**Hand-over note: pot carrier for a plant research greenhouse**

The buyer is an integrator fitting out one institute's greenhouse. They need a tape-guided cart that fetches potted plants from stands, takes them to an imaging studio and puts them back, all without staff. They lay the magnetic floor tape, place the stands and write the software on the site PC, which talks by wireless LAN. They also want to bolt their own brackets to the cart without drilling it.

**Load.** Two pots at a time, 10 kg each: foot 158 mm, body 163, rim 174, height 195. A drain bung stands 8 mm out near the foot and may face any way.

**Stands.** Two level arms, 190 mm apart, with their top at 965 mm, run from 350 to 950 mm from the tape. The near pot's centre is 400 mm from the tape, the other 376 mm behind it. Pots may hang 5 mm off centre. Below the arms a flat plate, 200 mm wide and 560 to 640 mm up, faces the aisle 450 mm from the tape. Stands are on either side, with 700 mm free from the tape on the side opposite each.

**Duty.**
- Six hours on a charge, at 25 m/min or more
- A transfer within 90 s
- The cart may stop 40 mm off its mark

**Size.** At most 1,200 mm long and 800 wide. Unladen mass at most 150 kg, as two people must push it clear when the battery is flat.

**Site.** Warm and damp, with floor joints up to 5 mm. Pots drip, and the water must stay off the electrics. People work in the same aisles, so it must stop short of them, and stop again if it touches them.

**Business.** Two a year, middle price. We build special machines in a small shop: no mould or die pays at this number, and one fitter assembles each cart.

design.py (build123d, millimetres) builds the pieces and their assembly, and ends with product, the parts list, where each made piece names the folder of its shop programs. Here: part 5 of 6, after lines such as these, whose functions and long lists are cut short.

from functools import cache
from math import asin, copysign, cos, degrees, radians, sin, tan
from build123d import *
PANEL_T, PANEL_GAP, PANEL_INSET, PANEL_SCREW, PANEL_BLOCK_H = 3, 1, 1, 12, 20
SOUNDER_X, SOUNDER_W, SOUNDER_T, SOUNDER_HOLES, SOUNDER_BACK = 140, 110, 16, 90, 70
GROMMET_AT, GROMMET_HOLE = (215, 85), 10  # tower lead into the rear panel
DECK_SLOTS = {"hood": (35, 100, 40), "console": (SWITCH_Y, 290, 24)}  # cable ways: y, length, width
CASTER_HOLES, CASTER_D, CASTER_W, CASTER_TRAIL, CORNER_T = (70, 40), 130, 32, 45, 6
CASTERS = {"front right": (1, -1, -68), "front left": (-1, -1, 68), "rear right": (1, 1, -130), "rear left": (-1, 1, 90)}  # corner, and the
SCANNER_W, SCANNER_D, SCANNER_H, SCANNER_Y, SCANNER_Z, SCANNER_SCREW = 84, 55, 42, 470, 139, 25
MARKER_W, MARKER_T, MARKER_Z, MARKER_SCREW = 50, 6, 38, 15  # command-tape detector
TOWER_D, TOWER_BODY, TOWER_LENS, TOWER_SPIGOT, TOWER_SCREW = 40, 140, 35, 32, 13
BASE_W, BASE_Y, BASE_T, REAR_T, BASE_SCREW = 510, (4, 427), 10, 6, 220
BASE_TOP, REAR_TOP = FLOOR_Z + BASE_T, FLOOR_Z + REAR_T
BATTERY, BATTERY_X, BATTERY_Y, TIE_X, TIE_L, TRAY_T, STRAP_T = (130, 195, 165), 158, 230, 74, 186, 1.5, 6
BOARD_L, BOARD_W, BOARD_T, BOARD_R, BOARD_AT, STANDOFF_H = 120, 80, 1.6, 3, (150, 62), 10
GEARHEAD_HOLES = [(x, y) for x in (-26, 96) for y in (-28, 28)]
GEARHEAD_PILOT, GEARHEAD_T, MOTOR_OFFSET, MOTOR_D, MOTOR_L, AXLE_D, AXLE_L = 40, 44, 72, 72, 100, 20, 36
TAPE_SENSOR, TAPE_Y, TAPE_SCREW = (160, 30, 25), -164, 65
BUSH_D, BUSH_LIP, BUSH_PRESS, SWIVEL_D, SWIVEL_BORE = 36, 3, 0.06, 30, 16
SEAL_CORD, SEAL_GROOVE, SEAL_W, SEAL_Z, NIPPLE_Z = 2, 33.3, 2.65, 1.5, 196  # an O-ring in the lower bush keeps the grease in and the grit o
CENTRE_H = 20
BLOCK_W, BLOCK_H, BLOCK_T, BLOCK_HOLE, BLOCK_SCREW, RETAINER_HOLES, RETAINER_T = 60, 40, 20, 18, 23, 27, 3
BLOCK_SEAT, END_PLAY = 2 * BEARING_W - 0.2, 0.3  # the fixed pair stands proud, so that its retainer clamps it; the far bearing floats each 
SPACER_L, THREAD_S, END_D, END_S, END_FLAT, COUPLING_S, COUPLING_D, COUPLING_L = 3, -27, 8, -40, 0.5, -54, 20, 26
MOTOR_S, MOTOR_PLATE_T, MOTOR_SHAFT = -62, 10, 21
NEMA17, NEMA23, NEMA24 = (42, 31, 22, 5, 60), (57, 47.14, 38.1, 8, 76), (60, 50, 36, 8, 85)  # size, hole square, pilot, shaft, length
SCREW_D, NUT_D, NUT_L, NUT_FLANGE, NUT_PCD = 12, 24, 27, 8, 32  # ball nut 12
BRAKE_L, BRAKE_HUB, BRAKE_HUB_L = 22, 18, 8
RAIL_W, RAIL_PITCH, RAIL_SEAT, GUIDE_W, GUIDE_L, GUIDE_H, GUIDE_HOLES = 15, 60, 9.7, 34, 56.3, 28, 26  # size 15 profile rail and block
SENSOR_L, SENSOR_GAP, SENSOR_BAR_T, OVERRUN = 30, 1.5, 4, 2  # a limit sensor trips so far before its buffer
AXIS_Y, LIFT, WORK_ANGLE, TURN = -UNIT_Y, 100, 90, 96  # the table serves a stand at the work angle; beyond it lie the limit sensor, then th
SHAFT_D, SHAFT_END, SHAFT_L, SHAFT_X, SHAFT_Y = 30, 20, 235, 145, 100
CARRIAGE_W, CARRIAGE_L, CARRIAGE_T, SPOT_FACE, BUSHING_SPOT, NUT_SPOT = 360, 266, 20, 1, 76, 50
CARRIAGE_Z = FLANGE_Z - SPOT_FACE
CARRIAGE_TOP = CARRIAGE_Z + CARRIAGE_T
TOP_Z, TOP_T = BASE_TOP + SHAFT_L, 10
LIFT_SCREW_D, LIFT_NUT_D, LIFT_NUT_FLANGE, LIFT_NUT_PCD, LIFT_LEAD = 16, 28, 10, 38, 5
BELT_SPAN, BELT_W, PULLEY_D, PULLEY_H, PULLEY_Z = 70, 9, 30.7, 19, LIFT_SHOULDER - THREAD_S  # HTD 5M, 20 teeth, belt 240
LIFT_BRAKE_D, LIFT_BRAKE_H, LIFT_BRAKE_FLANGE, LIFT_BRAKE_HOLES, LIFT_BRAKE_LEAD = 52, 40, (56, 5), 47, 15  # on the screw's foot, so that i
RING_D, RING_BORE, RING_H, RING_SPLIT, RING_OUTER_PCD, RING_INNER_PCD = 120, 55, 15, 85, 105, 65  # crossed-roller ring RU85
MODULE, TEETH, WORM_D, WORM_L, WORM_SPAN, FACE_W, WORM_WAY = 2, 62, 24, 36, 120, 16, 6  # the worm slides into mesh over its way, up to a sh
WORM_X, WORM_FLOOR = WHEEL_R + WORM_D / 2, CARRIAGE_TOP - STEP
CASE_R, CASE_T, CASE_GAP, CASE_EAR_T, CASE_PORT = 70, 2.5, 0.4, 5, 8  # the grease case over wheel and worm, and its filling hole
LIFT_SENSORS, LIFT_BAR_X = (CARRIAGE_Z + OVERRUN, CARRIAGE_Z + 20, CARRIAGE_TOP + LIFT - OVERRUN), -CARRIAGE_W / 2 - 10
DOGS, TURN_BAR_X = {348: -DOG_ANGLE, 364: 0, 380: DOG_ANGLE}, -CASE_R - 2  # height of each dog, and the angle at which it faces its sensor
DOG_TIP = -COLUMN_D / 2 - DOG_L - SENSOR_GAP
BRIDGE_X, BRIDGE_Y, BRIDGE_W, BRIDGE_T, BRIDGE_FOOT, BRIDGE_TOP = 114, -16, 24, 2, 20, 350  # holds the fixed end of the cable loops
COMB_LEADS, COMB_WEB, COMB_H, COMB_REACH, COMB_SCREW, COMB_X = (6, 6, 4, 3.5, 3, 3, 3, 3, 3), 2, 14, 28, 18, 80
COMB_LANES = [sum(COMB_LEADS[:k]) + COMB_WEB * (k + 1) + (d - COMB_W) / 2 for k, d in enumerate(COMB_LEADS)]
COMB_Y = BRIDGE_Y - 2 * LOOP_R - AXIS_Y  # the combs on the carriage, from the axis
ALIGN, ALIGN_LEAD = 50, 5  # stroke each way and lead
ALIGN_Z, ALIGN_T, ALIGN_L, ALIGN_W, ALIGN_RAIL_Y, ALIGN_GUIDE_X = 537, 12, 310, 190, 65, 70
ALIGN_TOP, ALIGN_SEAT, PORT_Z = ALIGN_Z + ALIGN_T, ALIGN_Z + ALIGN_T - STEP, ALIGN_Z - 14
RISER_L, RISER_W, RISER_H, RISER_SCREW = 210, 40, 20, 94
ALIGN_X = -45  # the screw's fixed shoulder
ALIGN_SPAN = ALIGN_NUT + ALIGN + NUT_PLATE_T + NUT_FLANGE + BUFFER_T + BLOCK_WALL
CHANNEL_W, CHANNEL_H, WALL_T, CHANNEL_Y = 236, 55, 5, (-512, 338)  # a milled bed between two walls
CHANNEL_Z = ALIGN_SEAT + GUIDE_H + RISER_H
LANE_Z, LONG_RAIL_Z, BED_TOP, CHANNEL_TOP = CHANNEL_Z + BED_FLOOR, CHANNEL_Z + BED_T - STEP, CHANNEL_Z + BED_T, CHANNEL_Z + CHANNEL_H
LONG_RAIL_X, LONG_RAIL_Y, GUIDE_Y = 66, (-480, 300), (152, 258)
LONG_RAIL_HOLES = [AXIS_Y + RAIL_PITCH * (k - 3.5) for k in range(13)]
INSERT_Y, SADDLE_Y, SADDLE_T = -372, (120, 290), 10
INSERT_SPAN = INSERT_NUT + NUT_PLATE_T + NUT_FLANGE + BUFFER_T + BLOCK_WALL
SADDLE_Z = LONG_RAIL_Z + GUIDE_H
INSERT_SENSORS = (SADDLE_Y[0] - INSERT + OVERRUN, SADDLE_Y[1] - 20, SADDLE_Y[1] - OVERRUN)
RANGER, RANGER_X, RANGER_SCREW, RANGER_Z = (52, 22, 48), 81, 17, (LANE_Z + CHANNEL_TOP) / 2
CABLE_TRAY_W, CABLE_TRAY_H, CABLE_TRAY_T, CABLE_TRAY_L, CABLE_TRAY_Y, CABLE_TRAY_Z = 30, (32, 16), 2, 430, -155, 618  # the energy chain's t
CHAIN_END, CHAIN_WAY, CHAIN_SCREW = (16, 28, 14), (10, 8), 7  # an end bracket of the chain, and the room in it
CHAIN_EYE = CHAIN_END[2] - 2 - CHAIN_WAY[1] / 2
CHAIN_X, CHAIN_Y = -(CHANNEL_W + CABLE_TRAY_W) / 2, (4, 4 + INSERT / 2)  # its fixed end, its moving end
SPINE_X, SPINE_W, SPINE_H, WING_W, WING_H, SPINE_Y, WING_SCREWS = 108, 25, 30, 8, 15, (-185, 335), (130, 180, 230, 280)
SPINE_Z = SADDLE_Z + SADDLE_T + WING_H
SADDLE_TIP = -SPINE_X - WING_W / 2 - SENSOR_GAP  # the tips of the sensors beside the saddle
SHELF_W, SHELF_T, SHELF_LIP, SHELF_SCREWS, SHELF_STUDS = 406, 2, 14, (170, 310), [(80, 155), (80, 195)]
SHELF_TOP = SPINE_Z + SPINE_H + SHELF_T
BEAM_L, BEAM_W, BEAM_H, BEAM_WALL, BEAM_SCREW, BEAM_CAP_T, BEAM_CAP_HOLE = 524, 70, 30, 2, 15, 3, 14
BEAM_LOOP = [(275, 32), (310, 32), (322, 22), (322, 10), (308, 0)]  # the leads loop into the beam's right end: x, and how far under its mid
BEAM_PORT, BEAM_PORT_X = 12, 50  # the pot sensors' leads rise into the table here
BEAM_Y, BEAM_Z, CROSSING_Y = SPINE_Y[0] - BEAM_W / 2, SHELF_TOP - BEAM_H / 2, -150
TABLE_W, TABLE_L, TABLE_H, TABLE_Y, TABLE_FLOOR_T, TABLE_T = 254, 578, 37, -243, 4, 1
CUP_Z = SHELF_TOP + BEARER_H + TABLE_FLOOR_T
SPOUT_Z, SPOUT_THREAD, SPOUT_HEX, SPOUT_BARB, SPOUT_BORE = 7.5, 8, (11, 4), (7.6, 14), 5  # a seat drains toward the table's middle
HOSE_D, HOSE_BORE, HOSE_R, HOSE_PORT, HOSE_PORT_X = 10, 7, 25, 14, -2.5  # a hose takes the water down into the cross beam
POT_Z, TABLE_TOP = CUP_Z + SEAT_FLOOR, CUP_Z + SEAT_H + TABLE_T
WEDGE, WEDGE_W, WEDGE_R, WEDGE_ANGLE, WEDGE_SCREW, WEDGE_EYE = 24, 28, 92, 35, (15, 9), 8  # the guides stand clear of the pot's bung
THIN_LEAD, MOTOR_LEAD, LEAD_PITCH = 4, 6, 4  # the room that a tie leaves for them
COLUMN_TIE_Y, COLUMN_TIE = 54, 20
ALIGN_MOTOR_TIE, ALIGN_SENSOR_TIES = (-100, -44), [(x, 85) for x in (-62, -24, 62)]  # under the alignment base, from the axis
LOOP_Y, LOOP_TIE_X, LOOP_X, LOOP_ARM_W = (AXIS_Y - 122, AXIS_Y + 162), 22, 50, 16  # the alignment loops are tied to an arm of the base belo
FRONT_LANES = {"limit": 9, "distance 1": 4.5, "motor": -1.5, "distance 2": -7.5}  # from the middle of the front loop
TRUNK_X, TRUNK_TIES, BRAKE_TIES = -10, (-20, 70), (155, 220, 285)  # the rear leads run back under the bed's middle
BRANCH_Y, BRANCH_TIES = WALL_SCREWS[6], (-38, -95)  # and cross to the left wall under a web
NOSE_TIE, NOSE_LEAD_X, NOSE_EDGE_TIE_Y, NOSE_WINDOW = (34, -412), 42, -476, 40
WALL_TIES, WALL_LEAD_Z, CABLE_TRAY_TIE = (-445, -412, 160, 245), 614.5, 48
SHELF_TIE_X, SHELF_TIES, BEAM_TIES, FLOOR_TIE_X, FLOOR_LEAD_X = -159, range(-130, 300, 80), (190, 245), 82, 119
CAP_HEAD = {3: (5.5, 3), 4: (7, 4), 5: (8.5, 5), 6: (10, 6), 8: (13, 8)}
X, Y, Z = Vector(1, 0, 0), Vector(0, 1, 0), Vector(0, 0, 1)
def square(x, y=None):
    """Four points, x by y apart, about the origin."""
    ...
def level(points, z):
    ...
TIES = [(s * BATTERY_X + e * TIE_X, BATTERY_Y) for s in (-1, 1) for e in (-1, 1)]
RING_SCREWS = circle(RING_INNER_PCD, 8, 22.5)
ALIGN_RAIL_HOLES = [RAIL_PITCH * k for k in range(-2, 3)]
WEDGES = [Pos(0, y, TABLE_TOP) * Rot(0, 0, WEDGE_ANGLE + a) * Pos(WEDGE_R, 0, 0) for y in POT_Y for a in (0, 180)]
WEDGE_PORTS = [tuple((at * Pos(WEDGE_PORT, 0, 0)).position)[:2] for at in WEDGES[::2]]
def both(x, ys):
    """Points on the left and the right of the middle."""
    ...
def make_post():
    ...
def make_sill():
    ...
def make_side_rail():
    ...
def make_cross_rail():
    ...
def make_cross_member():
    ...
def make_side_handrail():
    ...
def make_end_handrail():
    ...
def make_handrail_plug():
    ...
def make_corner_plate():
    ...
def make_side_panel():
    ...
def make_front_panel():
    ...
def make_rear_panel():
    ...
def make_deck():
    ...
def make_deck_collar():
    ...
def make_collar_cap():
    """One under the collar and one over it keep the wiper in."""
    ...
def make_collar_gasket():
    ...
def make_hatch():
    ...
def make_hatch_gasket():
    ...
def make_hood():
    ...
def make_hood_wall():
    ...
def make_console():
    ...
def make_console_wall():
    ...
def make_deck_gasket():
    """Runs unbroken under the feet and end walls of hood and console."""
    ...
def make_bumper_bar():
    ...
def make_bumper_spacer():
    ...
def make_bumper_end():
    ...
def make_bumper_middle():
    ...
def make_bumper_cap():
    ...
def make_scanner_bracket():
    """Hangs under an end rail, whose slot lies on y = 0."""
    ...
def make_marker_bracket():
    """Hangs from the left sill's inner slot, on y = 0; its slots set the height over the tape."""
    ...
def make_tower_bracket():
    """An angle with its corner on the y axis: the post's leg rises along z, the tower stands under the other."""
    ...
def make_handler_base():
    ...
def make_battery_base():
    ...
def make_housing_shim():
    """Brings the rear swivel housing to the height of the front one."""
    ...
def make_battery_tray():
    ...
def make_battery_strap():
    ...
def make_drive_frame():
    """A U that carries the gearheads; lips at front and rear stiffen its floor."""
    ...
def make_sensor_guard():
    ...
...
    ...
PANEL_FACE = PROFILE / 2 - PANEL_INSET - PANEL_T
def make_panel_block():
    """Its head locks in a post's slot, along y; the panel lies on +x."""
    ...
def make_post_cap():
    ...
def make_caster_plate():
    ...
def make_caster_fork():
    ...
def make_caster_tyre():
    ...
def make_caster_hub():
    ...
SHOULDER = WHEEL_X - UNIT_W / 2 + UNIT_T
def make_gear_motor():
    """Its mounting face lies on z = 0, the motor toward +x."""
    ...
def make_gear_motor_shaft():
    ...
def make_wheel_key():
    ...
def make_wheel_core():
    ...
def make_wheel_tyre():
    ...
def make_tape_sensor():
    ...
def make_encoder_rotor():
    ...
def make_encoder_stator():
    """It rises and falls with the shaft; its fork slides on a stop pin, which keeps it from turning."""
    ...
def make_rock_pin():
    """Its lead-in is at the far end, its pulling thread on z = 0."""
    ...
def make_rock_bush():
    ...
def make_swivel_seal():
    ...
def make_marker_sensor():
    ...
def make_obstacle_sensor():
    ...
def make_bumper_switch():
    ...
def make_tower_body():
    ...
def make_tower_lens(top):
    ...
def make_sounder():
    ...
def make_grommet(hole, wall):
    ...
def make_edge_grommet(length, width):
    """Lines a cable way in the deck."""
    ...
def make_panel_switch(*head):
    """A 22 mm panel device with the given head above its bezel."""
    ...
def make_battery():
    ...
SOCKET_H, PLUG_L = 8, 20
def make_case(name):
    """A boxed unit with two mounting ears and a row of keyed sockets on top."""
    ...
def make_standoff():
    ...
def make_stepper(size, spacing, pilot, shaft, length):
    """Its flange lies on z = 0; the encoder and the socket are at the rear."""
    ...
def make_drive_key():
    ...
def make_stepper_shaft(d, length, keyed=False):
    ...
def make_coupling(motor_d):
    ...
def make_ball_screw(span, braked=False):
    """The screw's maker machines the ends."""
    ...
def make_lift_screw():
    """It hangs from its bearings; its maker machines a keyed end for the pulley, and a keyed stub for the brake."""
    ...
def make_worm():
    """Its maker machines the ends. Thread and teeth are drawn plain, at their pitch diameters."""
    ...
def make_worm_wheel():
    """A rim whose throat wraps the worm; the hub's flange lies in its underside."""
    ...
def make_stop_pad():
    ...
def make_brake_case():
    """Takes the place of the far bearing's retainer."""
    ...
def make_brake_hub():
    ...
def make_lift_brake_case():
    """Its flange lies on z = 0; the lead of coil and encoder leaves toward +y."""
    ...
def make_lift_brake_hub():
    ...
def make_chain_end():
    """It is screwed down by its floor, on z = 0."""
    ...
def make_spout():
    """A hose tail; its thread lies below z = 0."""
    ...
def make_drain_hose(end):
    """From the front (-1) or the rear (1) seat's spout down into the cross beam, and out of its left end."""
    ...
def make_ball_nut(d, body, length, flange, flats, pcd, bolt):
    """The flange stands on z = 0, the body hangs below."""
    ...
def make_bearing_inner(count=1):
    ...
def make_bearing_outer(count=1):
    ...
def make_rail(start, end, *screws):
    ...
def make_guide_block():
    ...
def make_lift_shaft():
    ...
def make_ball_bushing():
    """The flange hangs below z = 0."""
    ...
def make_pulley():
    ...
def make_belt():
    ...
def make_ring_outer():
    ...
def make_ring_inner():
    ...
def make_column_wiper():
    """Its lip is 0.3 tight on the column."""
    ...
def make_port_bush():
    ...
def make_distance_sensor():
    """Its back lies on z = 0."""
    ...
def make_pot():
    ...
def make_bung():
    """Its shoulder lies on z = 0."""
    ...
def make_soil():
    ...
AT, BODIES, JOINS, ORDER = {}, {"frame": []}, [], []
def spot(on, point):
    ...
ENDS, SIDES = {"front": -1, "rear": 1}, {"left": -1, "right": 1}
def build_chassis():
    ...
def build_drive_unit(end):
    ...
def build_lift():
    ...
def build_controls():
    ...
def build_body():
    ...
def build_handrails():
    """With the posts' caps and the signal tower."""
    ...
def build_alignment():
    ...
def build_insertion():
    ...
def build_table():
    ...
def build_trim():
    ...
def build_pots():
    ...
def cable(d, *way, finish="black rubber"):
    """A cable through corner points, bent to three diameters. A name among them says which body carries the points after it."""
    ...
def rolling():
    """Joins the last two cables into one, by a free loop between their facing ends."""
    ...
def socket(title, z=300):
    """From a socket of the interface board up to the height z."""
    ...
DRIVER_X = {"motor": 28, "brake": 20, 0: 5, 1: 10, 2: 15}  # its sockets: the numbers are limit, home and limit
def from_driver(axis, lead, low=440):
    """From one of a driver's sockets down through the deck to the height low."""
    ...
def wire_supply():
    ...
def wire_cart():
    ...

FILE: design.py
def wire_handler():
    under = lambda d, face=CHANNEL_Z: face - d / 2
    motor_plug = lambda size, length: (size / 2 + 5, MOTOR_S - length + PLUG_L)  # how far from the axis, and where along it
    fixed_y, moving_y, low = BRIDGE_Y + COMB_REACH, AXIS_Y + COMB_Y + COMB_REACH, CARRIAGE_Z - 5.5

    def to_carriage(seat, start, *way):
        """The standing loop that lets the carriage rise; seat: the side and the number of its place in the combs."""
        x, d = seat[0] * COMB_X + COMB_LANES[seat[1]], COMB_LEADS[seat[1]]
        down = [(x, fixed_y + 42, 385)] if start[-1][2] > 385 else []
        cable(d, *start, *down, (x, fixed_y + 42, BRIDGE_TOP - 30), (x, fixed_y, BRIDGE_TOP - 30), (x, fixed_y, BRIDGE_TOP + COMB_H))
        cable(d, "carriage", (x, moving_y, CARRIAGE_TOP + COMB_H), (x, moving_y, low), (x, AXIS_Y + 95, low), *way)
        rolling()

    def up_column(seat, start, x, dz, out, *way):
        """Twists in the column, and leaves it by the front or the rear port."""
        y = AXIS_Y - out * 6
        to_carriage(seat, start, (x, AXIS_Y + 55, low), (x, y, low), "turntable", (x, y, PORT_Z + dz), *way)

    def to_stage(seat, start, port, out, lane, *way):
        """The loop that lets the stage move sideways; port: the lead's place in the column's port; lane: its place in the front or the rear loop."""
        d, (x, dz), y = COMB_LEADS[seat[1]], port, LOOP_Y[out > 0] + lane
        flat, z = -out * lane, under(d, ALIGN_Z)
        up_column(seat, start, x, dz, out, (x, AXIS_Y + out * (COLUMN_TIE_Y + 8), PORT_Z + dz), (flat, AXIS_Y + out * ALIGN_W / 2, z), (flat, y, z), (LOOP_X, y, z))
        cable(d, "stage", (LOOP_X, y, under(d)), *way)
        rolling()

    def trunk(lane, d, x):
        """From the rear loop back under the bed, and across to x."""
        y = BRANCH_Y + lane + LEAD_PITCH / 2
        return [(TRUNK_X + lane, LOOP_Y[1] + lane, under(d)), (TRUNK_X + lane, y, under(d)), (x, y, under(d))]

    y = AXIS_Y + SHAFT_Y + BELT_SPAN
    x, z = -NEMA24[0] / 2 - 5, TOP_Z - NEMA24[4]
    cable(6, *from_driver("lift", "motor", z - 28), (x, y + 3, z - 28), (x, y + 3, z))
    y, z = AXIS_Y + SHAFT_Y + LIFT_BRAKE_FLANGE[0] / 2 + 4, BASE_TOP + LIFT_BRAKE_LEAD
    cable(5, *from_driver("lift", "brake", BASE_TOP + 3), (DRIVER_X["brake"], y + 70, BASE_TOP + 3), (0, y + 20, z), (0, y, z))
    for k, z in enumerate(LIFT_SENSORS):
        x = -CARRIAGE_W / 2 - SENSOR_GAP - SENSOR_L
        cable(3, *from_driver("lift", k, 395 + 4 * k), (-120, 75, 395 + 4 * k), (x - 14, -60, z), (x - 14, AXIS_Y, z), (x, AXIS_Y, z))

    down, s = motor_plug(NEMA23[0], NEMA23[4])
    y, z = AXIS_Y - WORM_SPAN / 2 + s, WORM_FLOOR + CENTRE_H - down
    to_carriage((1, 1), from_driver("rotation", "motor"), (WORM_X, AXIS_Y, low), (WORM_X, y + 50, low), (WORM_X, y + 15, z), (WORM_X, y, z))
    for k, z in enumerate(DOGS):
        x = -118 - 4 * k
        to_carriage((-1, 4 + k), from_driver("rotation", k), (x, AXIS_Y + 40, low), (x, AXIS_Y, low), (x, AXIS_Y, z), (DOG_TIP - SENSOR_L, AXIS_Y, z))

    x, tie, y, z = ALIGN_X + MOTOR_S - NEMA17[4] + PLUG_L / 2, ALIGN_MOTOR_TIE[0], AXIS_Y + ALIGN_MOTOR_TIE[1], under(6, ALIGN_Z)
    up_column((1, 0), from_driver("alignment", "motor"), -5, -2, -1, (-5, AXIS_Y - 76, PORT_Z - 2), (-45, AXIS_Y - 76, PORT_Z - 2), (tie + 20, y, z), (tie - 12, y, z),
              (x, y, PORT_Z - 8), (x, AXIS_Y, PORT_Z - 8), (x, AXIS_Y, ALIGN_SEAT + CENTRE_H - NEMA17[0] / 2 - 10))
    tail, z = AXIS_Y + ALIGN_RAIL_Y + RISER_W / 2 + CAP_HEAD[5][1] + SENSOR_GAP + SENSOR_L, under(3, ALIGN_Z)
    for k, (x, (tie, y)) in enumerate(zip((-ALIGN, 0, ALIGN), ALIGN_SENSOR_TIES)):
        port = 4 * (k - 1)
        turn = AXIS_Y + y - 15 - abs(port)
        up_column((1, 4 + k), from_driver("alignment", k), port, -6, 1, (port, turn, PORT_Z - 6), (tie, turn, z), (tie, tail + 12, z), (x, tail + 12, ALIGN_SENSOR_Z), (x, tail, ALIGN_SENSOR_Z))

    x, y, lane = 2 - NOSE_TIE[0], INSERT_Y + s - PLUG_L / 2, FRONT_LANES["motor"]
    to_stage((-1, 1), from_driver("insertion", "motor"), (2, -4), -1, lane, (x, LOOP_Y[0] + lane, under(6)), (x, y, under(6)), (x, y, LANE_Z + CENTRE_H - 8))
    y, z = NOSE_Y - RANGER[1] / 2, under(4)
    for title, side in (("distance 1", -1), ("distance 2", 1)):
        lane, x, nose = FRONT_LANES[title], NOSE_TIE[0] if side > 0 else -NOSE_TIE[0] - 3.2, side * NOSE_LEAD_X
        turn = [(6, LOOP_Y[0] + lane, z), (6, NOSE_TIE[1] + 32, z), (x, NOSE_TIE[1] + 12, z)] if side > 0 else [(x, LOOP_Y[0] + lane, z)]
        to_stage((side, 2), socket(title, BRIDGE_TOP - 30), (-3 * side, 5), -1, lane, *turn, (x, NOSE_TIE[1] - 12, z), (nose, NOSE_EDGE_TIE_Y + 25, z), (nose, NOSE_EDGE_TIE_Y - 5, z),
                 (nose, y, z - 3), (nose, y, RANGER_Z), (side * (RANGER_X - RANGER[0] / 2), y, RANGER_Z))
    lane, y, z = 2 * LEAD_PITCH, INSERT_Y + INSERT_SPAN + BLOCK_SEAT + BRAKE_L / 2, LANE_Z + CENTRE_H
    to_stage((1, 7), from_driver("insertion", "brake"), (-7.5, -0.5), 1, lane, (TRUNK_X + lane, LOOP_Y[1] + lane, under(3)), (TRUNK_X + lane, y - 45, under(3)), (36, y, under(3)), (36, y, z),
             (RETAINER_HOLES / 2 + 8, y, z))

    wall, tail, eye = -CHANNEL_W / 2 - 1.5, SADDLE_TIP - SENSOR_L, SADDLE_Z + SADDLE_T / 2
    to_sensor = lambda y, z: [(wall, y, z), (tail - 12, y, z), (tail - 12, y, eye), (tail, y, eye)]
    x, lane, end = wall - 8, FRONT_LANES["limit"], CABLE_TRAY_Y - CABLE_TRAY_L / 2
    to_stage((1, 8), from_driver("insertion", 0), (7, 1), -1, lane, (x, LOOP_Y[0] + lane, under(3)), (x, end - 6, under(3)), (wall, WALL_TIES[1] + 10, WALL_LEAD_Z), *to_sensor(INSERT_SENSORS[0], WALL_LEAD_Z))
    for k, port in enumerate(((-2, 5), (-6, 3.5))):
        way, z = trunk(LEAD_PITCH * k, 3, x), WALL_LEAD_Z + 1.75 - 3.5 * k
        to_stage((-1, 7 + k), from_driver("insertion", k + 1), port, 1, LEAD_PITCH * k, *way, (x, way[-1][1], z), (wall, WALL_TIES[2] - 10, z), *to_sensor(INSERT_SENSORS[k + 1], z))

    d, trough = COMB_LEADS[3], CHANNEL_Z + CABLE_TRAY_T
    bed, high, spine = trough + CHAIN_EYE, SHELF_TOP - SHELF_T - CHAIN_EYE, SPINE_Z + SPINE_H / 2
    shelf, belly, floor = under(d, SHELF_TOP - SHELF_T), under(d, SHELF_TOP - BEAM_H), CUP_Z + d / 2
    start, finish = (y - CHAIN_END[1] / 2 for y in CHAIN_Y)
    cable(12, "stage", (CHAIN_X, start, bed), (CHAIN_X, start - 10, bed))  # the energy chain round both leads, drawn as a plain cord
    cable(12, "table", (CHAIN_X, finish - 10, high), (CHAIN_X, finish, high))
    rolling()
    for k, (place, port, hole) in enumerate(zip(WEDGES[::2], ((6, 3.5), (2, 5)), WEDGE_PORTS)):
        o, lane = LEAD_PITCH * (0.5 - k), LEAD_PITCH * (k - 2)
        x, turn, across, beam = CHAIN_X + o, finish + CHAIN_END[1] + 14 + o, CROSSING_Y - o, BEAM_Y + BEAM_CAP_HOLE - o
        to_stage((2 * k - 1, 3), socket(f"pot {k + 1}", BRIDGE_TOP - 30), port, 1, lane, *trunk(lane, d, x), (x, CABLE_TRAY_TIE + 22, trough + d / 2), (x, CABLE_TRAY_TIE - 6, trough + d / 2),
                 (x, start + CHAIN_END[1] + 4, bed), (x, start - 10, bed))
        cable(d, "table", (x, finish - 10, high), (x, turn, high), (SHELF_TIE_X - o, turn, shelf), (SHELF_TIE_X - o, across, shelf),  # forward under the tray
              (-135, across, spine), (-85, across, spine), (-15, across, shelf), (15, across, shelf), (85, across, spine), (140 - o, across, spine),  # through both spines
              (150 - o, SPINE_Y[0] + 9, belly), (160 - o, beam, belly), (BEAM_TIES[1] + 6, beam, belly),  # under the beam
              *[(out, beam, BEAM_Z - drop) for out, drop in BEAM_LOOP],
              (BEAM_PORT_X + 40, beam, BEAM_Z), (BEAM_PORT_X, BEAM_Y - o, BEAM_Z - 4), (BEAM_PORT_X, BEAM_Y - o, floor), (FLOOR_LEAD_X, BEAM_Y - o, floor), (FLOOR_LEAD_X, hole[1], floor),  # inside the table
              (*hole, TABLE_TOP - 12), (*hole, TABLE_TOP + WEDGE_EYE), spot(("", place), (SENSOR_L + 2, 0, WEDGE_EYE)))
        rolling()


# ---- Materials, and what is bought

ALLOY, EXTRUDED, BENDING, STAINLESS, STEEL = "aluminium 6061-T6", "aluminium 6063-T6", "aluminium 5052-H32", "stainless steel 304", "mild steel S235"
MADE = {
    (EXTRUDED, "aluminium"): ["Post", "Sill", "Side rail", "Cross rail", "Cross member", "Side handrail", "End handrail", "Bumper bar", "Tray edge", "Cross beam", "Tower bracket"],
    (ALLOY, "aluminium"): ["Handrail plug", "Corner plate", "Handler base", "Battery base", "Battery strap", "Rock fork", "Swivel housing", "Lift carriage", "Lift top", "Column", "Wheel hub",
                           "Alignment base", "Alignment sensor bar", "Riser", "Stage bed", "Left wall", "Right wall", "Saddle", "Wing", "Spine", "Bearer", "Table floor", "Table block",
                           "Pot hanger", "Bearing sleeve", "Marker bracket", "Housing shim", "Bumper spacer"],
    (ALLOY, "black anodised aluminium"): ["Bearing block", "Bearing retainer", "Large motor plate", "Small motor plate", "Nut plate", "End post", "Lift bearing cup"],
    (BENDING, "aluminium"): ["Deck", "Hatch", "Hood", "Hood wall", "Console", "Console wall", "Sensor guard", "End plate", "Stage cover", "Cable tray", "Carriage tray", "Edge plate",
                             "Lift sensor bar", "Turn sensor bar", "Cable bridge", "Motor shield"],
    (BENDING, "black paint"): ["Drive frame", "Battery tray"],
    (STAINLESS, "stainless steel"): ["Scanner bracket", "Table cover", "Wheel spring", "Shaft washer", "Nut shim"],
    (STEEL, "zinc steel"): ["Stop lug"],
    ("steel C45", "zinc steel"): ["Swivel shaft", "Stop collar"],
    ("steel C45", "blackened steel"): ["Bearing spacer"],
    ("phosphor bronze", "bronze"): ["Swivel bush"],
    ("ASA", "white plastic"): ["Side panel", "Front panel", "Rear panel"],
    ("ASA", "grey plastic"): ["Beam cap", "Cable comb"],
    ("PETG", "grey plastic"): ["Worm case"],
    ("acetal (POM)", "black plastic"): ["Deck collar", "Collar cap", "Pot guide", "Thrust washer"],
    ("acetal (POM)", "white plastic"): ["Pot seat"],
    ("rubber EPDM", "#4a4a4e rubber"): ["Bumper end", "Bumper middle", "Bumper cap"],
    ("rubber EPDM", "black rubber"): ["Hatch gasket", "Collar gasket"],
    ("foam", "black rubber"): ["Deck gasket"],  # closed-cell EPDM
    ("rubber NBR", "black rubber"): ["Screw buffer", "Saddle buffer", "Lift buffer"],
    ("FR4", "green"): ["Interface board"]}
STANDARDS = {"Cap screw": "ISO4762", "Button screw": "ISO7380", "Sunk screw": "ISO10642", "Hexagon bolt": "ISO4017", "Set screw": "ISO4026", "Dowel": "ISO2338", "Nut": "ISO4032", "Lock nut": "ISO4035",
             "Nyloc nut": "ISO10511"}


def tapped(d, depth, points, way=-Z, pitch=None, male=False):
    pitch = pitch or {3: 0.5, 4: 0.7, 5: 0.8, 6: 1, 8: 1.25}[d]
    return [{"male": male, "d": d, "pitch": pitch, "from": list(p), "to": list(Vector(p) + way * depth)} for p in points]


def bought(title, grams, finish, material="steel", threads=(), **more):
    return {"bought": title, "grams": grams, "finish": finish, "material": material, **({"threads": threads} if threads else {}), **more}


CASTER, GEAR_MOTOR = "swivel caster 130 x 32, plate holes 70 x 40, 150 kg", "brushless gear motor 24 V 60 W, flat gearhead 30:1, Hall sensors, spring brake with latching hand release"
WHEEL, RING = "drive wheel 150 x 40, urethane tread, bore 20 with keyway", "sealed crossed-roller bearing RU85, 55 x 120 x 15, inner ring tapped M5"
WORM_SET = "worm reducer set, module 2, 62:1, centres 74: hardened and ground worm, throated bronze rim"
FAR_BEARING = "sealed deep-groove ball bearing 6000-2RS, 10 x 26 x 8"
THRUST_PAIR = "matched pair of sealed angular-contact ball bearings 7000, back to back, 10 x 26 x 16, 2.1 kN axial"
ENCODER, BRAKE = "hollow-shaft absolute encoder 24 V, 14 bit, clamp hub 22, with torque fork", "power-off brake 24 V 0.3 A, 0.4 N m, clamp hub 8"
LIFT_BRAKE = "power-off brake 24 V 0.4 A, 1.5 N m, with incremental encoder, keyed clamp hub 8"
STEPPERS = {"42": ("closed-loop stepper motor NEMA 17, 24 V 1.7 A, 0.45 N m, with encoder", 400, tapped(3, 4.5, level(square(NEMA17[1]), 0))),
            "57": ("closed-loop stepper motor NEMA 23, 24 V 3 A, 1.2 N m, with encoder", 800, ()),
            "60": ("closed-loop stepper motor NEMA 24, 24 V 3 A, 2 N m, with encoder and keyed shaft", 1050, ())}
BALL_SCREWS = {"Lift": ("ball screw 16 x 5 with flanged nut", 310, 190), "Alignment": ("ball screw 12 x 5 with flanged nut", 150, 110), "Insertion": ("ball screw 12 x 10 with flanged nut", 590, 110)}
SCREW_THREAD = tapped(10, 11, [(0, 0, THREAD_S)], Z, 1, True)
SENSOR_THREAD, PANEL_THREAD = tapped(8, SENSOR_L, [(0, 0, 0)], -Z, 1, True), tapped(22, 12, [(0, 0, 0)], -Z, 1, True)
BOUGHT = {
    **{f"Slot nut M{d}": bought(f"T-slot nut, slot 8, M{d}", 15, "zinc steel", threads=tapped(d, 8, [(0, 0, -1)])) for d in (5, 8)},
    "Panel block": bought("panel mounting block, slot 8, M5, with quarter-turn clip", 14, "grey plastic", "PA6-GF30", tapped(5, 12, [(PANEL_FACE, 0, PANEL_SCREW)], -X)),
    "Post cap": bought("soft profile end cap 40 x 40 with ribbed pin", 6, "black plastic", "TPE"),
    "Clinch nut": {"bought": "CLINCH M4"}, "Tie rod": {"bought": f"ROD M6x{TIE_L}"},

    "Heavy washer": bought("DIN 7349 heavy washer M4", 1, "zinc steel"), "Wide washer": bought("mudguard washer 4.3 x 25 x 1.5", 6, "stainless steel"),
    "Grease nipple": bought("DIN 71412 A grease nipple M6", 3, "stainless steel", threads=tapped(6, 5.5, [(0, 0, 0)], male=True)),
    "Case plug": bought(f"blanking plug for a {CASE_PORT} mm hole", 1, "black rubber", "rubber NBR"),
    "Swivel seal": {"bought": f"ORING {SWIVEL_D}x{SEAL_CORD}", "material": "rubber NBR"},
    "Rock pin": bought("ISO 8733 stainless dowel pin 10 x 24 with pulling thread M6", 13, "stainless steel", "stainless steel 303"),
    "Rock bush": bought("self-lubricating polymer plain bearing 10 x 12 x 10", 1, "grey plastic", "PA6-GF30"),
    "Encoder stator": bought(ENCODER, 40, "black plastic", "aluminium"), "Encoder rotor": bought(ENCODER, 15, "aluminium", "aluminium"),
    "Bearing nut": bought("self-locking bearing nut M10 x 1, 16 across flats, 8 high", 8, "blackened steel", threads=tapped(10, 8, [(0, 0, 0)], Z, 1)),
    "Caster plate": bought(CASTER, 330, "zinc steel"), "Caster fork": bought(CASTER, 420, "zinc steel"),
    "Caster hub": bought(CASTER, 240, "#3f6b70 plastic", "PA6"), "Caster tyre": bought(CASTER, 220, "black rubber", "rubber"),
    "Gear motor": bought(GEAR_MOTOR, 2300, "black paint", "aluminium", tapped(6, 14, level(GEARHEAD_HOLES, 0))),
    "Gear motor shaft": bought(GEAR_MOTOR, 220, "steel", threads=tapped(8, 18, [(0, 0, SHOULDER + AXLE_L)])),
    "Wheel key": bought("DIN 6885 A parallel key 6 x 6 x 28", 8, "steel"),
    "Wheel core": bought(WHEEL, 560, "black paint", "aluminium"), "Wheel tyre": bought(WHEEL, 300, "black rubber", "TPU"),
    "Tape sensor": bought("magnetic guide-tape sensor 24 V, 160 mm", 220, "black plastic", "ABS", tapped(4, 11, level(both(TAPE_SCREW, [0]), 0), Z)),
    "Marker sensor": bought("magnetic command-tape sensor 24 V", 70, "black plastic", "ABS", tapped(4, 11, level(both(MARKER_SCREW, [0]), 0), Z)),
    "Obstacle sensor": bought("infrared obstacle sensor 24 V 2 W, slow zone 1 m, stop zone 0.3 m", 230, "black plastic", "PC", [t for s in (-1, 1) for t in tapped(4, 11, [(s * SCANNER_W / 2, y, 0) for y in (-15, 15)], -X * s)]),
    "Bumper switch": bought("safety-edge contact strip 650 x 14 x 6, two switch channels, 24 V", 70, "black plastic", "PVC"),
    "Tower body": bought("signal tower base 40 mm, 24 V", 130, "#c9c2a0 plastic", "ABS", tapped(4, 11, level(both(TOWER_SCREW, [0]), 0), Z)),
    "Green lens": bought("twist-lock green tier for the signal tower, 24 V 1 W", 30, "#2fe6a0 plastic", "PC"),
    "Red lens": bought("twist-lock red tier for the signal tower, 24 V 1 W", 30, "#b5242a plastic", "PC"),
    "Sounder": bought("melody sounder 24 V 4 W, flush mount", 300, "#e4e4d8 plastic", "ABS", tapped(4, 11, level(square(SOUNDER_HOLES), 0), Z)),
    **{f"{wall} grommet": bought(f"cable grommet for a {d} mm hole", 1, "black rubber", "rubber EPDM") for wall, d in (("Panel", GROMMET_HOLE), ("Table", GROMMET_HOLE), ("Beam", BEAM_PORT))},
    **{f"{way} grommet": bought("continuous edge grommet for 2 mm sheet, cut to length", grams, "black rubber", "rubber EPDM") for way, grams in (("Hood", 4), ("Console", 10))},
    "Stop button": bought("emergency stop button 22 mm, two normally closed contacts, 24 V 3 A", 50, "red plastic", "PA6", PANEL_THREAD),
    "Start button": bought("push button switch 22 mm, 24 V 3 A", 35, "green plastic", "PA6", PANEL_THREAD),
    "Reset button": bought("push button switch 22 mm, 24 V 3 A", 35, "blue plastic", "PA6", PANEL_THREAD),
    "Release button": bought("push button switch 22 mm, 24 V 3 A", 35, "yellow plastic", "PA6", PANEL_THREAD),
    "Key switch": bought("key switch 22 mm, 24 V 3 A", 60, "black plastic", "PA6", PANEL_THREAD),
    "Charging socket": bought("keyed charging socket 22 mm, 24 V 10 A, with cap", 35, "black plastic", "PA6", PANEL_THREAD),
    "Panel nut": bought("panel nut M22 x 1", 3, "black plastic", "PA6", tapped(22, 4, [(0, 0, 0)], Z, 1)),
    "Battery": bought("sealed lead-acid battery 12 V 35 Ah", 10500, "dark grey plastic", "ABS"),
    "Vehicle controller": bought("guided-vehicle controller 24 V 5 W", 700, "grey paint", "aluminium"),
    "Computer": bought("single-board computer with wireless LAN in a case, 5 V 5 W", 110, "black plastic", "ABS"),
    "Wheel driver": bought("twin brushless motor driver 24 V 2 x 10 A with brake outputs, brake-release, tape and encoder inputs", 320, "black paint", "aluminium"),
    "Stepper driver": bought("closed-loop stepper driver 24 V 4 A, RS-485, with limit, home and second encoder inputs and brake output", 160, "black paint", "aluminium"),
    "Contactor": bought("DC contactor 24 V 50 A with mirror contact", 250, "black plastic", "PBT-GF30"),
    "Safety controller": bought("two-channel safety controller 24 V 4 W, PL d, monitored manual reset, contactor feedback", 220, "yellow plastic", "PC"),
    "Fuse box": bought("four-way blade fuse box with fuses 25 A, 10 A, 3 A and 3 A", 80, "black plastic", "PA6"),
    "Terminal block": bought("distribution terminal block 60 A, three rails", 140, "grey plastic", "PA6"),
    "Standoff": bought("hexagon standoff M3 x 10, male and female", 2, "brass", "brass", tapped(3, 7, [(0, 0, STANDOFF_H)]) + tapped(3, 6, [(0, 0, 0)], male=True)),
    **{f"Stepper {size}": bought(title, grams, "black paint", threads=threads) for size, (title, grams, threads) in STEPPERS.items()},
    **{f"Stepper shaft {size}": bought(title, 9 if size == "42" else 25, "steel") for size, (title, _, _) in STEPPERS.items()},
    **{f"Coupling {d}x8": bought(f"jaw coupling 20 x 26 with clamp hubs, 3 N m, bores {d} and 8", 18, "aluminium", "aluminium") for d in (5, 8)},
    **{f"{axis} screw": bought(title, grams, "steel", threads=SCREW_THREAD) for axis, (title, grams, _) in BALL_SCREWS.items()},
    **{f"{axis} nut": bought(title, grams, "steel") for axis, (title, _, grams) in BALL_SCREWS.items()},
    "Bearing outer ring": bought(FAR_BEARING, 13, "steel"), "Bearing inner ring": bought(FAR_BEARING, 6, "steel"),
    "Thrust pair outer ring": bought(THRUST_PAIR, 26, "steel"), "Thrust pair inner ring": bought(THRUST_PAIR, 12, "steel"),
    "Worm": bought(WORM_SET, 240, "steel", threads=SCREW_THREAD), "Worm wheel": bought(WORM_SET, 940, "bronze", "phosphor bronze"),
    "Stop pad": bought("polyurethane buffer pad 14 x 12 x 4, 90 Shore A", 1, "black rubber", "TPU"),
    "Brake case": bought(BRAKE, 150, "blackened steel"), "Brake hub": bought(BRAKE, 35, "steel"),
    "Lift brake case": bought(LIFT_BRAKE, 420, "blackened steel"), "Lift brake hub": bought(LIFT_BRAKE, 70, "steel"),
    "Drive key": bought("DIN 6885 A parallel key 2 x 2 x 12", 0.4, "steel"),
    "Chain end": bought("end bracket of an energy chain 10 x 8 inside, radius 36, 440 long", 5, "black plastic", "PA6-GF30", tapped(4, 4, [(0, s * CHAIN_SCREW, 0) for s in (-1, 1)], Z)),
    "Spout": bought("brass hose tail, taper thread M8 x 1, for a 7 mm bore", 8, "brass", "brass", tapped(8, SPOUT_THREAD, [(0, 0, 0)], -Z, 1, True)),
    **{f"{end} drain hose": bought("silicone hose 10 x 7, cut to length", 20, "black rubber", "silicone", tube=HOSE_D) for end in ("Front", "Rear")},
    "Short rail": bought("linear guide rail size 15, 310 long", 450, "steel"), "Long rail": bought("linear guide rail size 15, 780 long", 1130, "steel"),
    "Guide block": bought("linear guide ball block size 15, square type with wipers, M4 x 7 deep", 180, "blackened steel", threads=tapped(4, 7, level(square(GUIDE_HOLES), GUIDE_H))),
    "Lift shaft": bought("hardened linear shaft 30 h6, stepped and tapped ends", 1330, "chrome", threads=tapped(8, 20, [(0, 0, SHAFT_L + TOP_T - 1)]) + tapped(8, 20, [(0, 0, 1 - BASE_T)], Z)),
    "Ball bushing": bought("linear ball bushing 30, long, centre flange", 680, "steel"),
    "Pulley": bought("timing pulley HTD 5M, 20 teeth, bore 8 with keyway", 30, "aluminium", "aluminium", tapped(4, 8, [(12, 0, PULLEY_H - 3.5)], -X)),
    "Lift belt": bought("timing belt HTD 240-5M-9", 10, "black rubber", "rubber CR"),
    "Slewing outer ring": bought(RING, 620, "steel"), "Slewing inner ring": bought(RING, 380, "steel", threads=tapped(5, RING_H, level(RING_SCREWS, RING_H))),
    "Column wiper": bought("rod wiper 100 x 110", 18, "black rubber", "rubber NBR"),
    "Port bush": bought("cable bush 22, flanged", 2, "black rubber", "rubber EPDM"),
    "Limit sensor": bought("inductive proximity sensor M8 x 1, 24 V, PNP, 3 mm on all metals", 12, "stainless steel", threads=SENSOR_THREAD),
    "Pot sensor": bought("diffuse photoelectric sensor M8 x 1, 24 V, PNP", 12, "stainless steel", threads=SENSOR_THREAD),
    "Distance sensor": bought("laser distance sensor 24 V, RS-485, 100 to 1000 mm", 90, "black plastic", "PC"),
    "Pot": bought("Wagner pot 1/5000 are", 320, "#e6e8e2 plastic", "PS", prop=True, inside="#1c2448 plastic"),
    "Bung": bought("rubber bung for the pot's drain", 4, "black rubber", "rubber", prop=True),
    "Soil": bought("potting soil 3.5 litres", 3000, "#2a1d18 paint", "soil", prop=True)}


def casters_trailing(distance):
    """The casters' joints after the cart has run so far ahead."""
    swivels = {f"{corner} caster": (270 - trail) % 360 - 180 for corner, (_, _, trail) in CASTERS.items()}
    return swivels | {f"{caster} wheel": -round(degrees(2 * distance / CASTER_D)) for caster in swivels}


def describe(piece):
    for (material, finish), titles in MADE.items():
        if piece in titles:
            threads = {"threads": tapped(6, REAR_T, level(TIES, REAR_T))} if piece == "Battery base" else {}
            return {"folder": piece.lower().replace(" ", "_"), "material": material, "finish": finish, **threads}
    kind, _, size = piece.rpartition(" ")
    if kind == "Cable tie":
        return bought("cable tie, nylon band 3.6 x 1", 1, "black plastic", "PA6", flexible=True)
    return BOUGHT.get(piece) or {"bought": f"{STANDARDS[kind]} {size}", "finish": "stainless steel"}


if __name__ == "__main__":
    ORDER.extend(build_chassis())
    for end in ENDS:
        ORDER.extend(build_drive_unit(end))
    for build in (build_controls, build_lift, build_body, build_alignment, build_handrails, build_insertion, build_table, build_trim, build_pots):
        ORDER.extend(build())
    for wire in (wire_supply, wire_cart, wire_handler):
        wire()
    PIECES = {piece: describe(piece) for piece in AT}
    assembly = Compound(children=[
        *[place * make_sill() for place in AT["Sill"]],  # Sill
        *[place * make_cross_member() for place in AT["Cross member"]],  # Cross member
        *[place * make_cross_rail() for place in AT["Cross rail"]],  # Cross rail
        *[place * make_post() for place in AT["Post"]],  # Post
        *[place * make_corner_plate() for place in AT["Corner plate"]],  # Corner plate
        *[place * make_handler_base() for place in AT["Handler base"]],  # Handler base
        *[place * make_battery_base() for place in AT["Battery base"]],  # Battery base
        *[place * make_housing_shim() for place in AT["Housing shim"]],  # Housing shim
        *[place * make_swivel_housing() for place in AT["Swivel housing"]],  # Swivel housing
        *[place * make_swivel_bush() for place in AT["Swivel bush"]],  # Swivel bush
        *[place * make_sensor_guard() for place in AT["Sensor guard"]],  # Sensor guard
        *[place * make_drive_frame() for place in AT["Drive frame"]],  # Drive frame
        *[place * make_shaft_washer() for place in AT["Shaft washer"]],  # Shaft washer
        *[place * make_rock_fork() for place in AT["Rock fork"]],  # Rock fork
        *[place * make_swivel_shaft() for place in AT["Swivel shaft"]],  # Swivel shaft
        *[place * make_wheel_spring() for place in AT["Wheel spring"]],  # Wheel spring
        *[place * make_thrust_washer() for place in AT["Thrust washer"]],  # Thrust washer
        *[place * make_stop_collar() for place in AT["Stop collar"]],  # Stop collar
        *[place * make_cable_bridge() for place in AT["Cable bridge"]],  # Cable bridge
        *[place * make_cable_comb() for place in AT["Cable comb"]],  # Cable comb
        *[place * make_interface_board() for place in AT["Interface board"]],  # Interface board
        *[place * make_battery_tray() for place in AT["Battery tray"]],  # Battery tray
        *[place * make_battery_strap() for place in AT["Battery strap"]],  # Battery strap
        *[place * make_lift_buffer() for place in AT["Lift buffer"]],  # Lift buffer
        *[place * make_stop_lug() for place in AT["Stop lug"]],  # Stop lug
        *[place * make_wheel_hub() for place in AT["Wheel hub"]],  # Wheel hub
        *[place * make_worm_case() for place in AT["Worm case"]],  # Worm case
        *[place * make_column() for place in AT["Column"]],  # Column
        *[place * make_bearing_block() for place in AT["Bearing block"]],  # Bearing block
        *[place * make_bearing_spacer() for place in AT["Bearing spacer"]],  # Bearing spacer
        *[place * make_bearing_retainer() for place in AT["Bearing retainer"]],  # Bearing retainer
        *[place * make_large_motor_plate() for place in AT["Large motor plate"]],  # Large motor plate
        *[place * make_bearing_sleeve() for place in AT["Bearing sleeve"]],  # Bearing sleeve
        *[place * make_turn_sensor_bar() for place in AT["Turn sensor bar"]],  # Turn sensor bar
        *[place * make_lift_carriage() for place in AT["Lift carriage"]],  # Lift carriage
        *[place * make_lift_top() for place in AT["Lift top"]],  # Lift top
        *[place * make_lift_bearing_cup() for place in AT["Lift bearing cup"]],  # Lift bearing cup
        *[place * make_lift_sensor_bar() for place in AT["Lift sensor bar"]],  # Lift sensor bar
        *[place * make_side_rail() for place in AT["Side rail"]],  # Side rail
        *[place * make_deck() for place in AT["Deck"]],  # Deck
        *[place * make_deck_collar() for place in AT["Deck collar"]],  # Deck collar
        *[place * make_collar_gasket() for place in AT["Collar gasket"]],  # Collar gasket
        *[place * make_collar_cap() for place in AT["Collar cap"]],  # Collar cap
        *[place * make_hatch_gasket() for place in AT["Hatch gasket"]],  # Hatch gasket
        *[place * make_hatch() for place in AT["Hatch"]],  # Hatch
        *[place * make_console() for place in AT["Console"]],  # Console
        *[place * make_console_wall() for place in AT["Console wall"]],  # Console wall
        *[place * make_hood() for place in AT["Hood"]],  # Hood
        *[place * make_hood_wall() for place in AT["Hood wall"]],  # Hood wall
        *[place * make_deck_gasket() for place in AT["Deck gasket"]],  # Deck gasket
        *[place * make_end_handrail() for place in AT["End handrail"]],  # End handrail
        *[place * make_handrail_plug() for place in AT["Handrail plug"]],  # Handrail plug
        *[place * make_side_handrail() for place in AT["Side handrail"]],  # Side handrail
        *[place * make_tower_bracket() for place in AT["Tower bracket"]],  # Tower bracket
        *[place * make_nut_plate() for place in AT["Nut plate"]],  # Nut plate
        *[place * make_screw_buffer() for place in AT["Screw buffer"]],  # Screw buffer
        *[place * make_saddle_buffer() for place in AT["Saddle buffer"]],  # Saddle buffer
        *[place * make_nut_shim() for place in AT["Nut shim"]],  # Nut shim
        *[place * make_small_motor_plate() for place in AT["Small motor plate"]],  # Small motor plate
        *[place * make_alignment_base() for place in AT["Alignment base"]],  # Alignment base
        *[place * make_riser() for place in AT["Riser"]],  # Riser
        *[place * make_alignment_sensor_bar() for place in AT["Alignment sensor bar"]],  # Alignment sensor bar
        *[place * make_motor_shield() for place in AT["Motor shield"]],  # Motor shield
        *[place * make_end_plate() for place in AT["End plate"]],  # End plate
        *[place * make_stage_bed() for place in AT["Stage bed"]],  # Stage bed
        *[place * make_left_wall() for place in AT["Left wall"]],  # Left wall
        *[place * make_right_wall() for place in AT["Right wall"]],  # Right wall
        *[place * make_end_post() for place in AT["End post"]],  # End post
        *[place * make_cable_tray() for place in AT["Cable tray"]],  # Cable tray
        *[place * make_saddle() for place in AT["Saddle"]],  # Saddle
        *[place * make_wing() for place in AT["Wing"]],  # Wing
        *[place * make_spine() for place in AT["Spine"]],  # Spine
        *[place * make_carriage_tray() for place in AT["Carriage tray"]],  # Carriage tray
        *[place * make_tray_edge() for place in AT["Tray edge"]],  # Tray edge
        *[place * make_edge_plate() for place in AT["Edge plate"]],  # Edge plate
        *[place * make_stage_cover() for place in AT["Stage cover"]],  # Stage cover
        *[place * make_cross_beam() for place in AT["Cross beam"]],  # Cross beam
        *[place * make_table_floor() for place in AT["Table floor"]],  # Table floor
        *[place * make_pot_seat() for place in AT["Pot seat"]],  # Pot seat
        *[place * make_table_block() for place in AT["Table block"]],  # Table block
        *[place * make_bearer() for place in AT["Bearer"]],  # Bearer
        *[place * make_beam_cap() for place in AT["Beam cap"]],  # Beam cap
        *[place * make_table_cover() for place in AT["Table cover"]],  # Table cover
        *[place * make_pot_guide() for place in AT["Pot guide"]],  # Pot guide
        *[place * make_bumper_spacer() for place in AT["Bumper spacer"]],  # Bumper spacer
        *[place * make_bumper_bar() for place in AT["Bumper bar"]],  # Bumper bar
        *[place * make_bumper_middle() for place in AT["Bumper middle"]],  # Bumper middle
        *[place * make_scanner_bracket() for place in AT["Scanner bracket"]],  # Scanner bracket
        *[place * make_bumper_end() for place in AT["Bumper end"]],  # Bumper end
        *[place * make_bumper_cap() for place in AT["Bumper cap"]],  # Bumper cap
        *[place * make_marker_bracket() for place in AT["Marker bracket"]],  # Marker bracket
        *[place * make_front_panel() for place in AT["Front panel"]],  # Front panel
        *[place * make_rear_panel() for place in AT["Rear panel"]],  # Rear panel
        *[place * make_side_panel() for place in AT["Side panel"]],  # Side panel
        *[place * make_pot_hanger() for place in AT["Pot hanger"]],  # Pot hanger
        *[place * make_panel_block() for place in AT["Panel block"]],  # Panel block
        *[place * make_slot_nut(8) for place in AT["Slot nut M8"]],  # Slot nut M8
        *[place * make_slot_nut(5) for place in AT["Slot nut M5"]],  # Slot nut M5
        *[place * make_caster_plate() for place in AT["Caster plate"]],  # Caster plate
        *[place * make_caster_fork() for place in AT["Caster fork"]],  # Caster fork
        *[place * make_caster_hub() for place in AT["Caster hub"]],  # Caster hub
        *[place * make_caster_tyre() for place in AT["Caster tyre"]],  # Caster tyre
        *[place * make_tape_sensor() for place in AT["Tape sensor"]],  # Tape sensor
        *[place * make_encoder_stator() for place in AT["Encoder stator"]],  # Encoder stator
        *[place * make_encoder_rotor() for place in AT["Encoder rotor"]],  # Encoder rotor
        *[place * make_rock_pin() for place in AT["Rock pin"]],  # Rock pin
        *[place * make_rock_bush() for place in AT["Rock bush"]],  # Rock bush
        *[place * make_swivel_seal() for place in AT["Swivel seal"]],  # Swivel seal
        *[place * make_grease_nipple() for place in AT["Grease nipple"]],  # Grease nipple
        *[place * make_case_plug() for place in AT["Case plug"]],  # Case plug
        *[place * make_gear_motor() for place in AT["Gear motor"]],  # Gear motor
        *[place * make_gear_motor_shaft() for place in AT["Gear motor shaft"]],  # Gear motor shaft
        *[place * make_wheel_key() for place in AT["Wheel key"]],  # Wheel key
        *[place * make_wheel_core() for place in AT["Wheel core"]],  # Wheel core
        *[place * make_wheel_tyre() for place in AT["Wheel tyre"]],  # Wheel tyre
        *[place * make_case("Wheel driver") for place in AT["Wheel driver"]],  # Wheel driver
        *[place * make_case("Computer") for place in AT["Computer"]],  # Computer
        *[place * make_case("Vehicle controller") for place in AT["Vehicle controller"]],  # Vehicle controller
        *[place * make_case("Contactor") for place in AT["Contactor"]],  # Contactor
        *[place * make_case("Fuse box") for place in AT["Fuse box"]],  # Fuse box
        *[place * make_case("Terminal block") for place in AT["Terminal block"]],  # Terminal block
        *[place * make_case("Safety controller") for place in AT["Safety controller"]],  # Safety controller
        *[place * make_standoff() for place in AT["Standoff"]],  # Standoff
        *[place * make_pin(6, TIE_L, -1) for place in AT["Tie rod"]],  # Tie rod
        *[place * make_battery() for place in AT["Battery"]],  # Battery
        *[place * make_lift_shaft() for place in AT["Lift shaft"]],  # Lift shaft
        *[place * make_ball_bushing() for place in AT["Ball bushing"]],  # Ball bushing
        *[place * make_ball_nut(LIFT_SCREW_D, LIFT_NUT_D, 32, LIFT_NUT_FLANGE, 40, LIFT_NUT_PCD, 5) for place in AT["Lift nut"]],  # Lift nut
        *[place * make_lift_screw() for place in AT["Lift screw"]],  # Lift screw
        *[place * make_lift_brake_case() for place in AT["Lift brake case"]],  # Lift brake case
        *[place * make_lift_brake_hub() for place in AT["Lift brake hub"]],  # Lift brake hub
        *[place * make_drive_key() for place in AT["Drive key"]],  # Drive key
        *[place * make_bearing_outer() for place in AT["Bearing outer ring"]],  # Bearing outer ring
        *[place * make_bearing_inner() for place in AT["Bearing inner ring"]],  # Bearing inner ring
        *[place * make_bearing_outer(2) for place in AT["Thrust pair outer ring"]],  # Thrust pair outer ring
        *[place * make_bearing_inner(2) for place in AT["Thrust pair inner ring"]],  # Thrust pair inner ring
        *[place * make_worm() for place in AT["Worm"]],  # Worm
        *[place * make_worm_wheel() for place in AT["Worm wheel"]],  # Worm wheel
        *[place * make_stop_pad() for place in AT["Stop pad"]],  # Stop pad
        *[place * make_nut(10, 16, 8) for place in AT["Bearing nut"]],  # Bearing nut
        *[place * make_coupling(8) for place in AT["Coupling 8x8"]],  # Coupling 8x8
        *[place * make_stepper(*NEMA23) for place in AT["Stepper 57"]],  # Stepper 57
        *[place * make_stepper_shaft(NEMA23[3], MOTOR_SHAFT) for place in AT["Stepper shaft 57"]],  # Stepper shaft 57
        *[place * make_pin(8, SENSOR_L, -1) for place in AT["Limit sensor"]],  # Limit sensor
        *[place * make_ring_outer() for place in AT["Slewing outer ring"]],  # Slewing outer ring
        *[place * make_ring_inner() for place in AT["Slewing inner ring"]],  # Slewing inner ring
        *[place * make_stepper(*NEMA24) for place in AT["Stepper 60"]],  # Stepper 60
        *[place * make_stepper_shaft(NEMA24[3], PULLEY_Z + PULLEY_H - TOP_Z, keyed=True) for place in AT["Stepper shaft 60"]],  # Stepper shaft 60
        *[place * make_heavy_washer() for place in AT["Heavy washer"]],  # Heavy washer
        *[place * make_wide_washer() for place in AT["Wide washer"]],  # Wide washer
        *[place * make_pulley() for place in AT["Pulley"]],  # Pulley
        *[place * make_belt() for place in AT["Lift belt"]],  # Lift belt
        *[place * make_clinch_nut() for place in AT["Clinch nut"]],  # Clinch nut
        *[place * make_edge_grommet(*DECK_SLOTS["hood"][1:]) for place in AT["Hood grommet"]],  # Hood grommet
        *[place * make_edge_grommet(*DECK_SLOTS["console"][1:]) for place in AT["Console grommet"]],  # Console grommet
        *[place * make_column_wiper() for place in AT["Column wiper"]],  # Column wiper
        *[place * make_case("Stepper driver") for place in AT["Stepper driver"]],  # Stepper driver
        *[place * make_panel_switch((24, 5), (24, 18), (40, 18), (40, 27), (28, 33)) for place in AT["Stop button"]],  # Stop button
        *[place * make_nut(22, 27, 4) for place in AT["Panel nut"]],  # Panel nut
        *[place * make_panel_switch((22, 5), (22, 9)) for place in AT["Start button"]],  # Start button
        *[place * make_panel_switch((22, 5), (22, 9)) for place in AT["Reset button"]],  # Reset button
        *[place * make_panel_switch((22, 5), (22, 9)) for place in AT["Release button"]],  # Release button
        *[place * make_panel_switch((24, 5), (24, 18)) for place in AT["Key switch"]],  # Key switch
        *[place * make_panel_switch((26, 5), (26, 12)) for place in AT["Charging socket"]],  # Charging socket
        *[place * make_post_cap() for place in AT["Post cap"]],  # Post cap
        *[place * make_tower_body() for place in AT["Tower body"]],  # Tower body
        *[place * make_tower_lens(False) for place in AT["Green lens"]],  # Green lens
        *[place * make_tower_lens(True) for place in AT["Red lens"]],  # Red lens
        *[place * make_ball_screw(ALIGN_SPAN) for place in AT["Alignment screw"]],  # Alignment screw
        *[place * make_ball_nut(SCREW_D, NUT_D, NUT_L, NUT_FLANGE, 30, NUT_PCD, 4) for place in AT["Alignment nut"]],  # Alignment nut
        *[place * make_coupling(5) for place in AT["Coupling 5x8"]],  # Coupling 5x8
        *[place * make_stepper(*NEMA17) for place in AT["Stepper 42"]],  # Stepper 42
        *[place * make_stepper_shaft(NEMA17[3], MOTOR_SHAFT) for place in AT["Stepper shaft 42"]],  # Stepper shaft 42
        *[place * make_port_bush() for place in AT["Port bush"]],  # Port bush
        *[place * make_rail(-ALIGN_L / 2, ALIGN_L / 2, *ALIGN_RAIL_HOLES) for place in AT["Short rail"]],  # Short rail
        *[place * make_guide_block() for place in AT["Guide block"]],  # Guide block
        *[place * make_rail(*LONG_RAIL_Y, *LONG_RAIL_HOLES) for place in AT["Long rail"]],  # Long rail
        *[place * make_distance_sensor() for place in AT["Distance sensor"]],  # Distance sensor
        *[place * make_ball_screw(INSERT_SPAN, braked=True) for place in AT["Insertion screw"]],  # Insertion screw
        *[place * make_ball_nut(SCREW_D, NUT_D, NUT_L, NUT_FLANGE, 30, NUT_PCD, 4) for place in AT["Insertion nut"]],  # Insertion nut
        *[place * make_brake_case() for place in AT["Brake case"]],  # Brake case
        *[place * make_brake_hub() for place in AT["Brake hub"]],  # Brake hub
        *[place * make_chain_end() for place in AT["Chain end"]],  # Chain end
        *[place * make_spout() for place in AT["Spout"]],  # Spout
        *[place * make_drain_hose(-1) for place in AT["Front drain hose"]],  # Front drain hose
        *[place * make_drain_hose(1) for place in AT["Rear drain hose"]],  # Rear drain hose
        *[place * make_grommet(GROMMET_HOLE, TABLE_T) for place in AT["Table grommet"]],  # Table grommet
        *[place * make_grommet(BEAM_PORT, BEAM_WALL) for place in AT["Beam grommet"]],  # Beam grommet
        *[place * make_pin(8, SENSOR_L, -1) for place in AT["Pot sensor"]],  # Pot sensor
        *[place * make_obstacle_sensor() for place in AT["Obstacle sensor"]],  # Obstacle sensor
        *[place * make_bumper_switch() for place in AT["Bumper switch"]],  # Bumper switch
        *[place * make_marker_sensor() for place in AT["Marker sensor"]],  # Marker sensor
        *[place * make_sounder() for place in AT["Sounder"]],  # Sounder
        *[place * make_grommet(GROMMET_HOLE, PANEL_T) for place in AT["Panel grommet"]],  # Panel grommet
        *[place * make_pot() for place in AT["Pot"]],  # Pot
        *[place * make_bung() for place in AT["Bung"]],  # Bung
        *[place * make_soil() for place in AT["Soil"]],  # Soil
        *[place * make_button_screw(3, 6) for place in AT["Button screw M3x6"]],  # Button screw M3x6
        *[place * make_button_screw(4, 6) for place in AT["Button screw M4x6"]],  # Button screw M4x6
        *[place * make_button_screw(4, 8) for place in AT["Button screw M4x8"]],  # Button screw M4x8
        *[place * make_button_screw(4, 10) for place in AT["Button screw M4x10"]],  # Button screw M4x10
        *[place * make_button_screw(4, 12) for place in AT["Button screw M4x12"]],  # Button screw M4x12
        *[place * make_button_screw(4, 14) for place in AT["Button screw M4x14"]],  # Button screw M4x14
        *[place * make_button_screw(4, 20) for place in AT["Button screw M4x20"]],  # Button screw M4x20
        *[place * make_button_screw(5, 10) for place in AT["Button screw M5x10"]],  # Button screw M5x10
        *[place * make_button_screw(5, 12) for place in AT["Button screw M5x12"]],  # Button screw M5x12
        *[place * make_button_screw(5, 14) for place in AT["Button screw M5x14"]],  # Button screw M5x14
        *[place * make_button_screw(5, 16) for place in AT["Button screw M5x16"]],  # Button screw M5x16
        *[place * make_button_screw(6, 12) for place in AT["Button screw M6x12"]],  # Button screw M6x12
        *[place * make_button_screw(6, 16) for place in AT["Button screw M6x16"]],  # Button screw M6x16
        *[place * make_button_screw(6, 22) for place in AT["Button screw M6x22"]],  # Button screw M6x22
        *[place * make_button_screw(8, 20) for place in AT["Button screw M8x20"]],  # Button screw M8x20
        *[place * make_cable_tie(9, 6) for place in AT["Cable tie 9x6"]],  # Cable tie 9x6
        *[place * make_cable_tie(9, 8) for place in AT["Cable tie 9x8"]],  # Cable tie 9x8
        *[place * make_cable_tie(9, 9) for place in AT["Cable tie 9x9"]],  # Cable tie 9x9
        *[place * make_cable_tie(9, 14) for place in AT["Cable tie 9x14"]],  # Cable tie 9x14
        *[place * make_cable_tie(9, 16) for place in AT["Cable tie 9x16"]],  # Cable tie 9x16
        *[place * make_cable_tie(9, 18) for place in AT["Cable tie 9x18"]],  # Cable tie 9x18
        *[place * make_cable_tie(11, 11) for place in AT["Cable tie 11x11"]],  # Cable tie 11x11
        *[place * make_cable_tie(20, 36) for place in AT["Cable tie 20x36"]],  # Cable tie 20x36
        *[place * make_cable_tie(24, 9) for place in AT["Cable tie 24x9"]],  # Cable tie 24x9
        *[place * make_cable_tie(24, 11) for place in AT["Cable tie 24x11"]],  # Cable tie 24x11
        *[place * make_cable_tie(24, 14) for place in AT["Cable tie 24x14"]],  # Cable tie 24x14
        *[place * make_cable_tie(24, 16) for place in AT["Cable tie 24x16"]],  # Cable tie 24x16
        *[place * make_cable_tie(24, 18) for place in AT["Cable tie 24x18"]],  # Cable tie 24x18
        *[place * make_cap_screw(3, 14) for place in AT["Cap screw M3x14"]],  # Cap screw M3x14
        *[place * make_cap_screw(3, 20) for place in AT["Cap screw M3x20"]],  # Cap screw M3x20
        *[place * make_cap_screw(4, 6) for place in AT["Cap screw M4x6"]],  # Cap screw M4x6
        *[place * make_cap_screw(4, 8) for place in AT["Cap screw M4x8"]],  # Cap screw M4x8
        *[place * make_cap_screw(4, 12) for place in AT["Cap screw M4x12"]],  # Cap screw M4x12
        *[place * make_cap_screw(4, 14) for place in AT["Cap screw M4x14"]],  # Cap screw M4x14
        *[place * make_cap_screw(4, 16) for place in AT["Cap screw M4x16"]],  # Cap screw M4x16
        *[place * make_cap_screw(4, 20) for place in AT["Cap screw M4x20"]],  # Cap screw M4x20
        *[place * make_cap_screw(4, 25) for place in AT["Cap screw M4x25"]],  # Cap screw M4x25
        *[place * make_cap_screw(4, 30) for place in AT["Cap screw M4x30"]],  # Cap screw M4x30
        *[place * make_cap_screw(4, 35) for place in AT["Cap screw M4x35"]],  # Cap screw M4x35

        *[place * make_cap_screw(5, 8) for place in AT["Cap screw M5x8"]],  # Cap screw M5x8
        *[place * make_cap_screw(5, 10) for place in AT["Cap screw M5x10"]],  # Cap screw M5x10
        *[place * make_cap_screw(5, 12) for place in AT["Cap screw M5x12"]],  # Cap screw M5x12
        *[place * make_cap_screw(5, 16) for place in AT["Cap screw M5x16"]],  # Cap screw M5x16
        *[place * make_cap_screw(5, 20) for place in AT["Cap screw M5x20"]],  # Cap screw M5x20
        *[place * make_cap_screw(5, 25) for place in AT["Cap screw M5x25"]],  # Cap screw M5x25
        *[place * make_cap_screw(5, 30) for place in AT["Cap screw M5x30"]],  # Cap screw M5x30
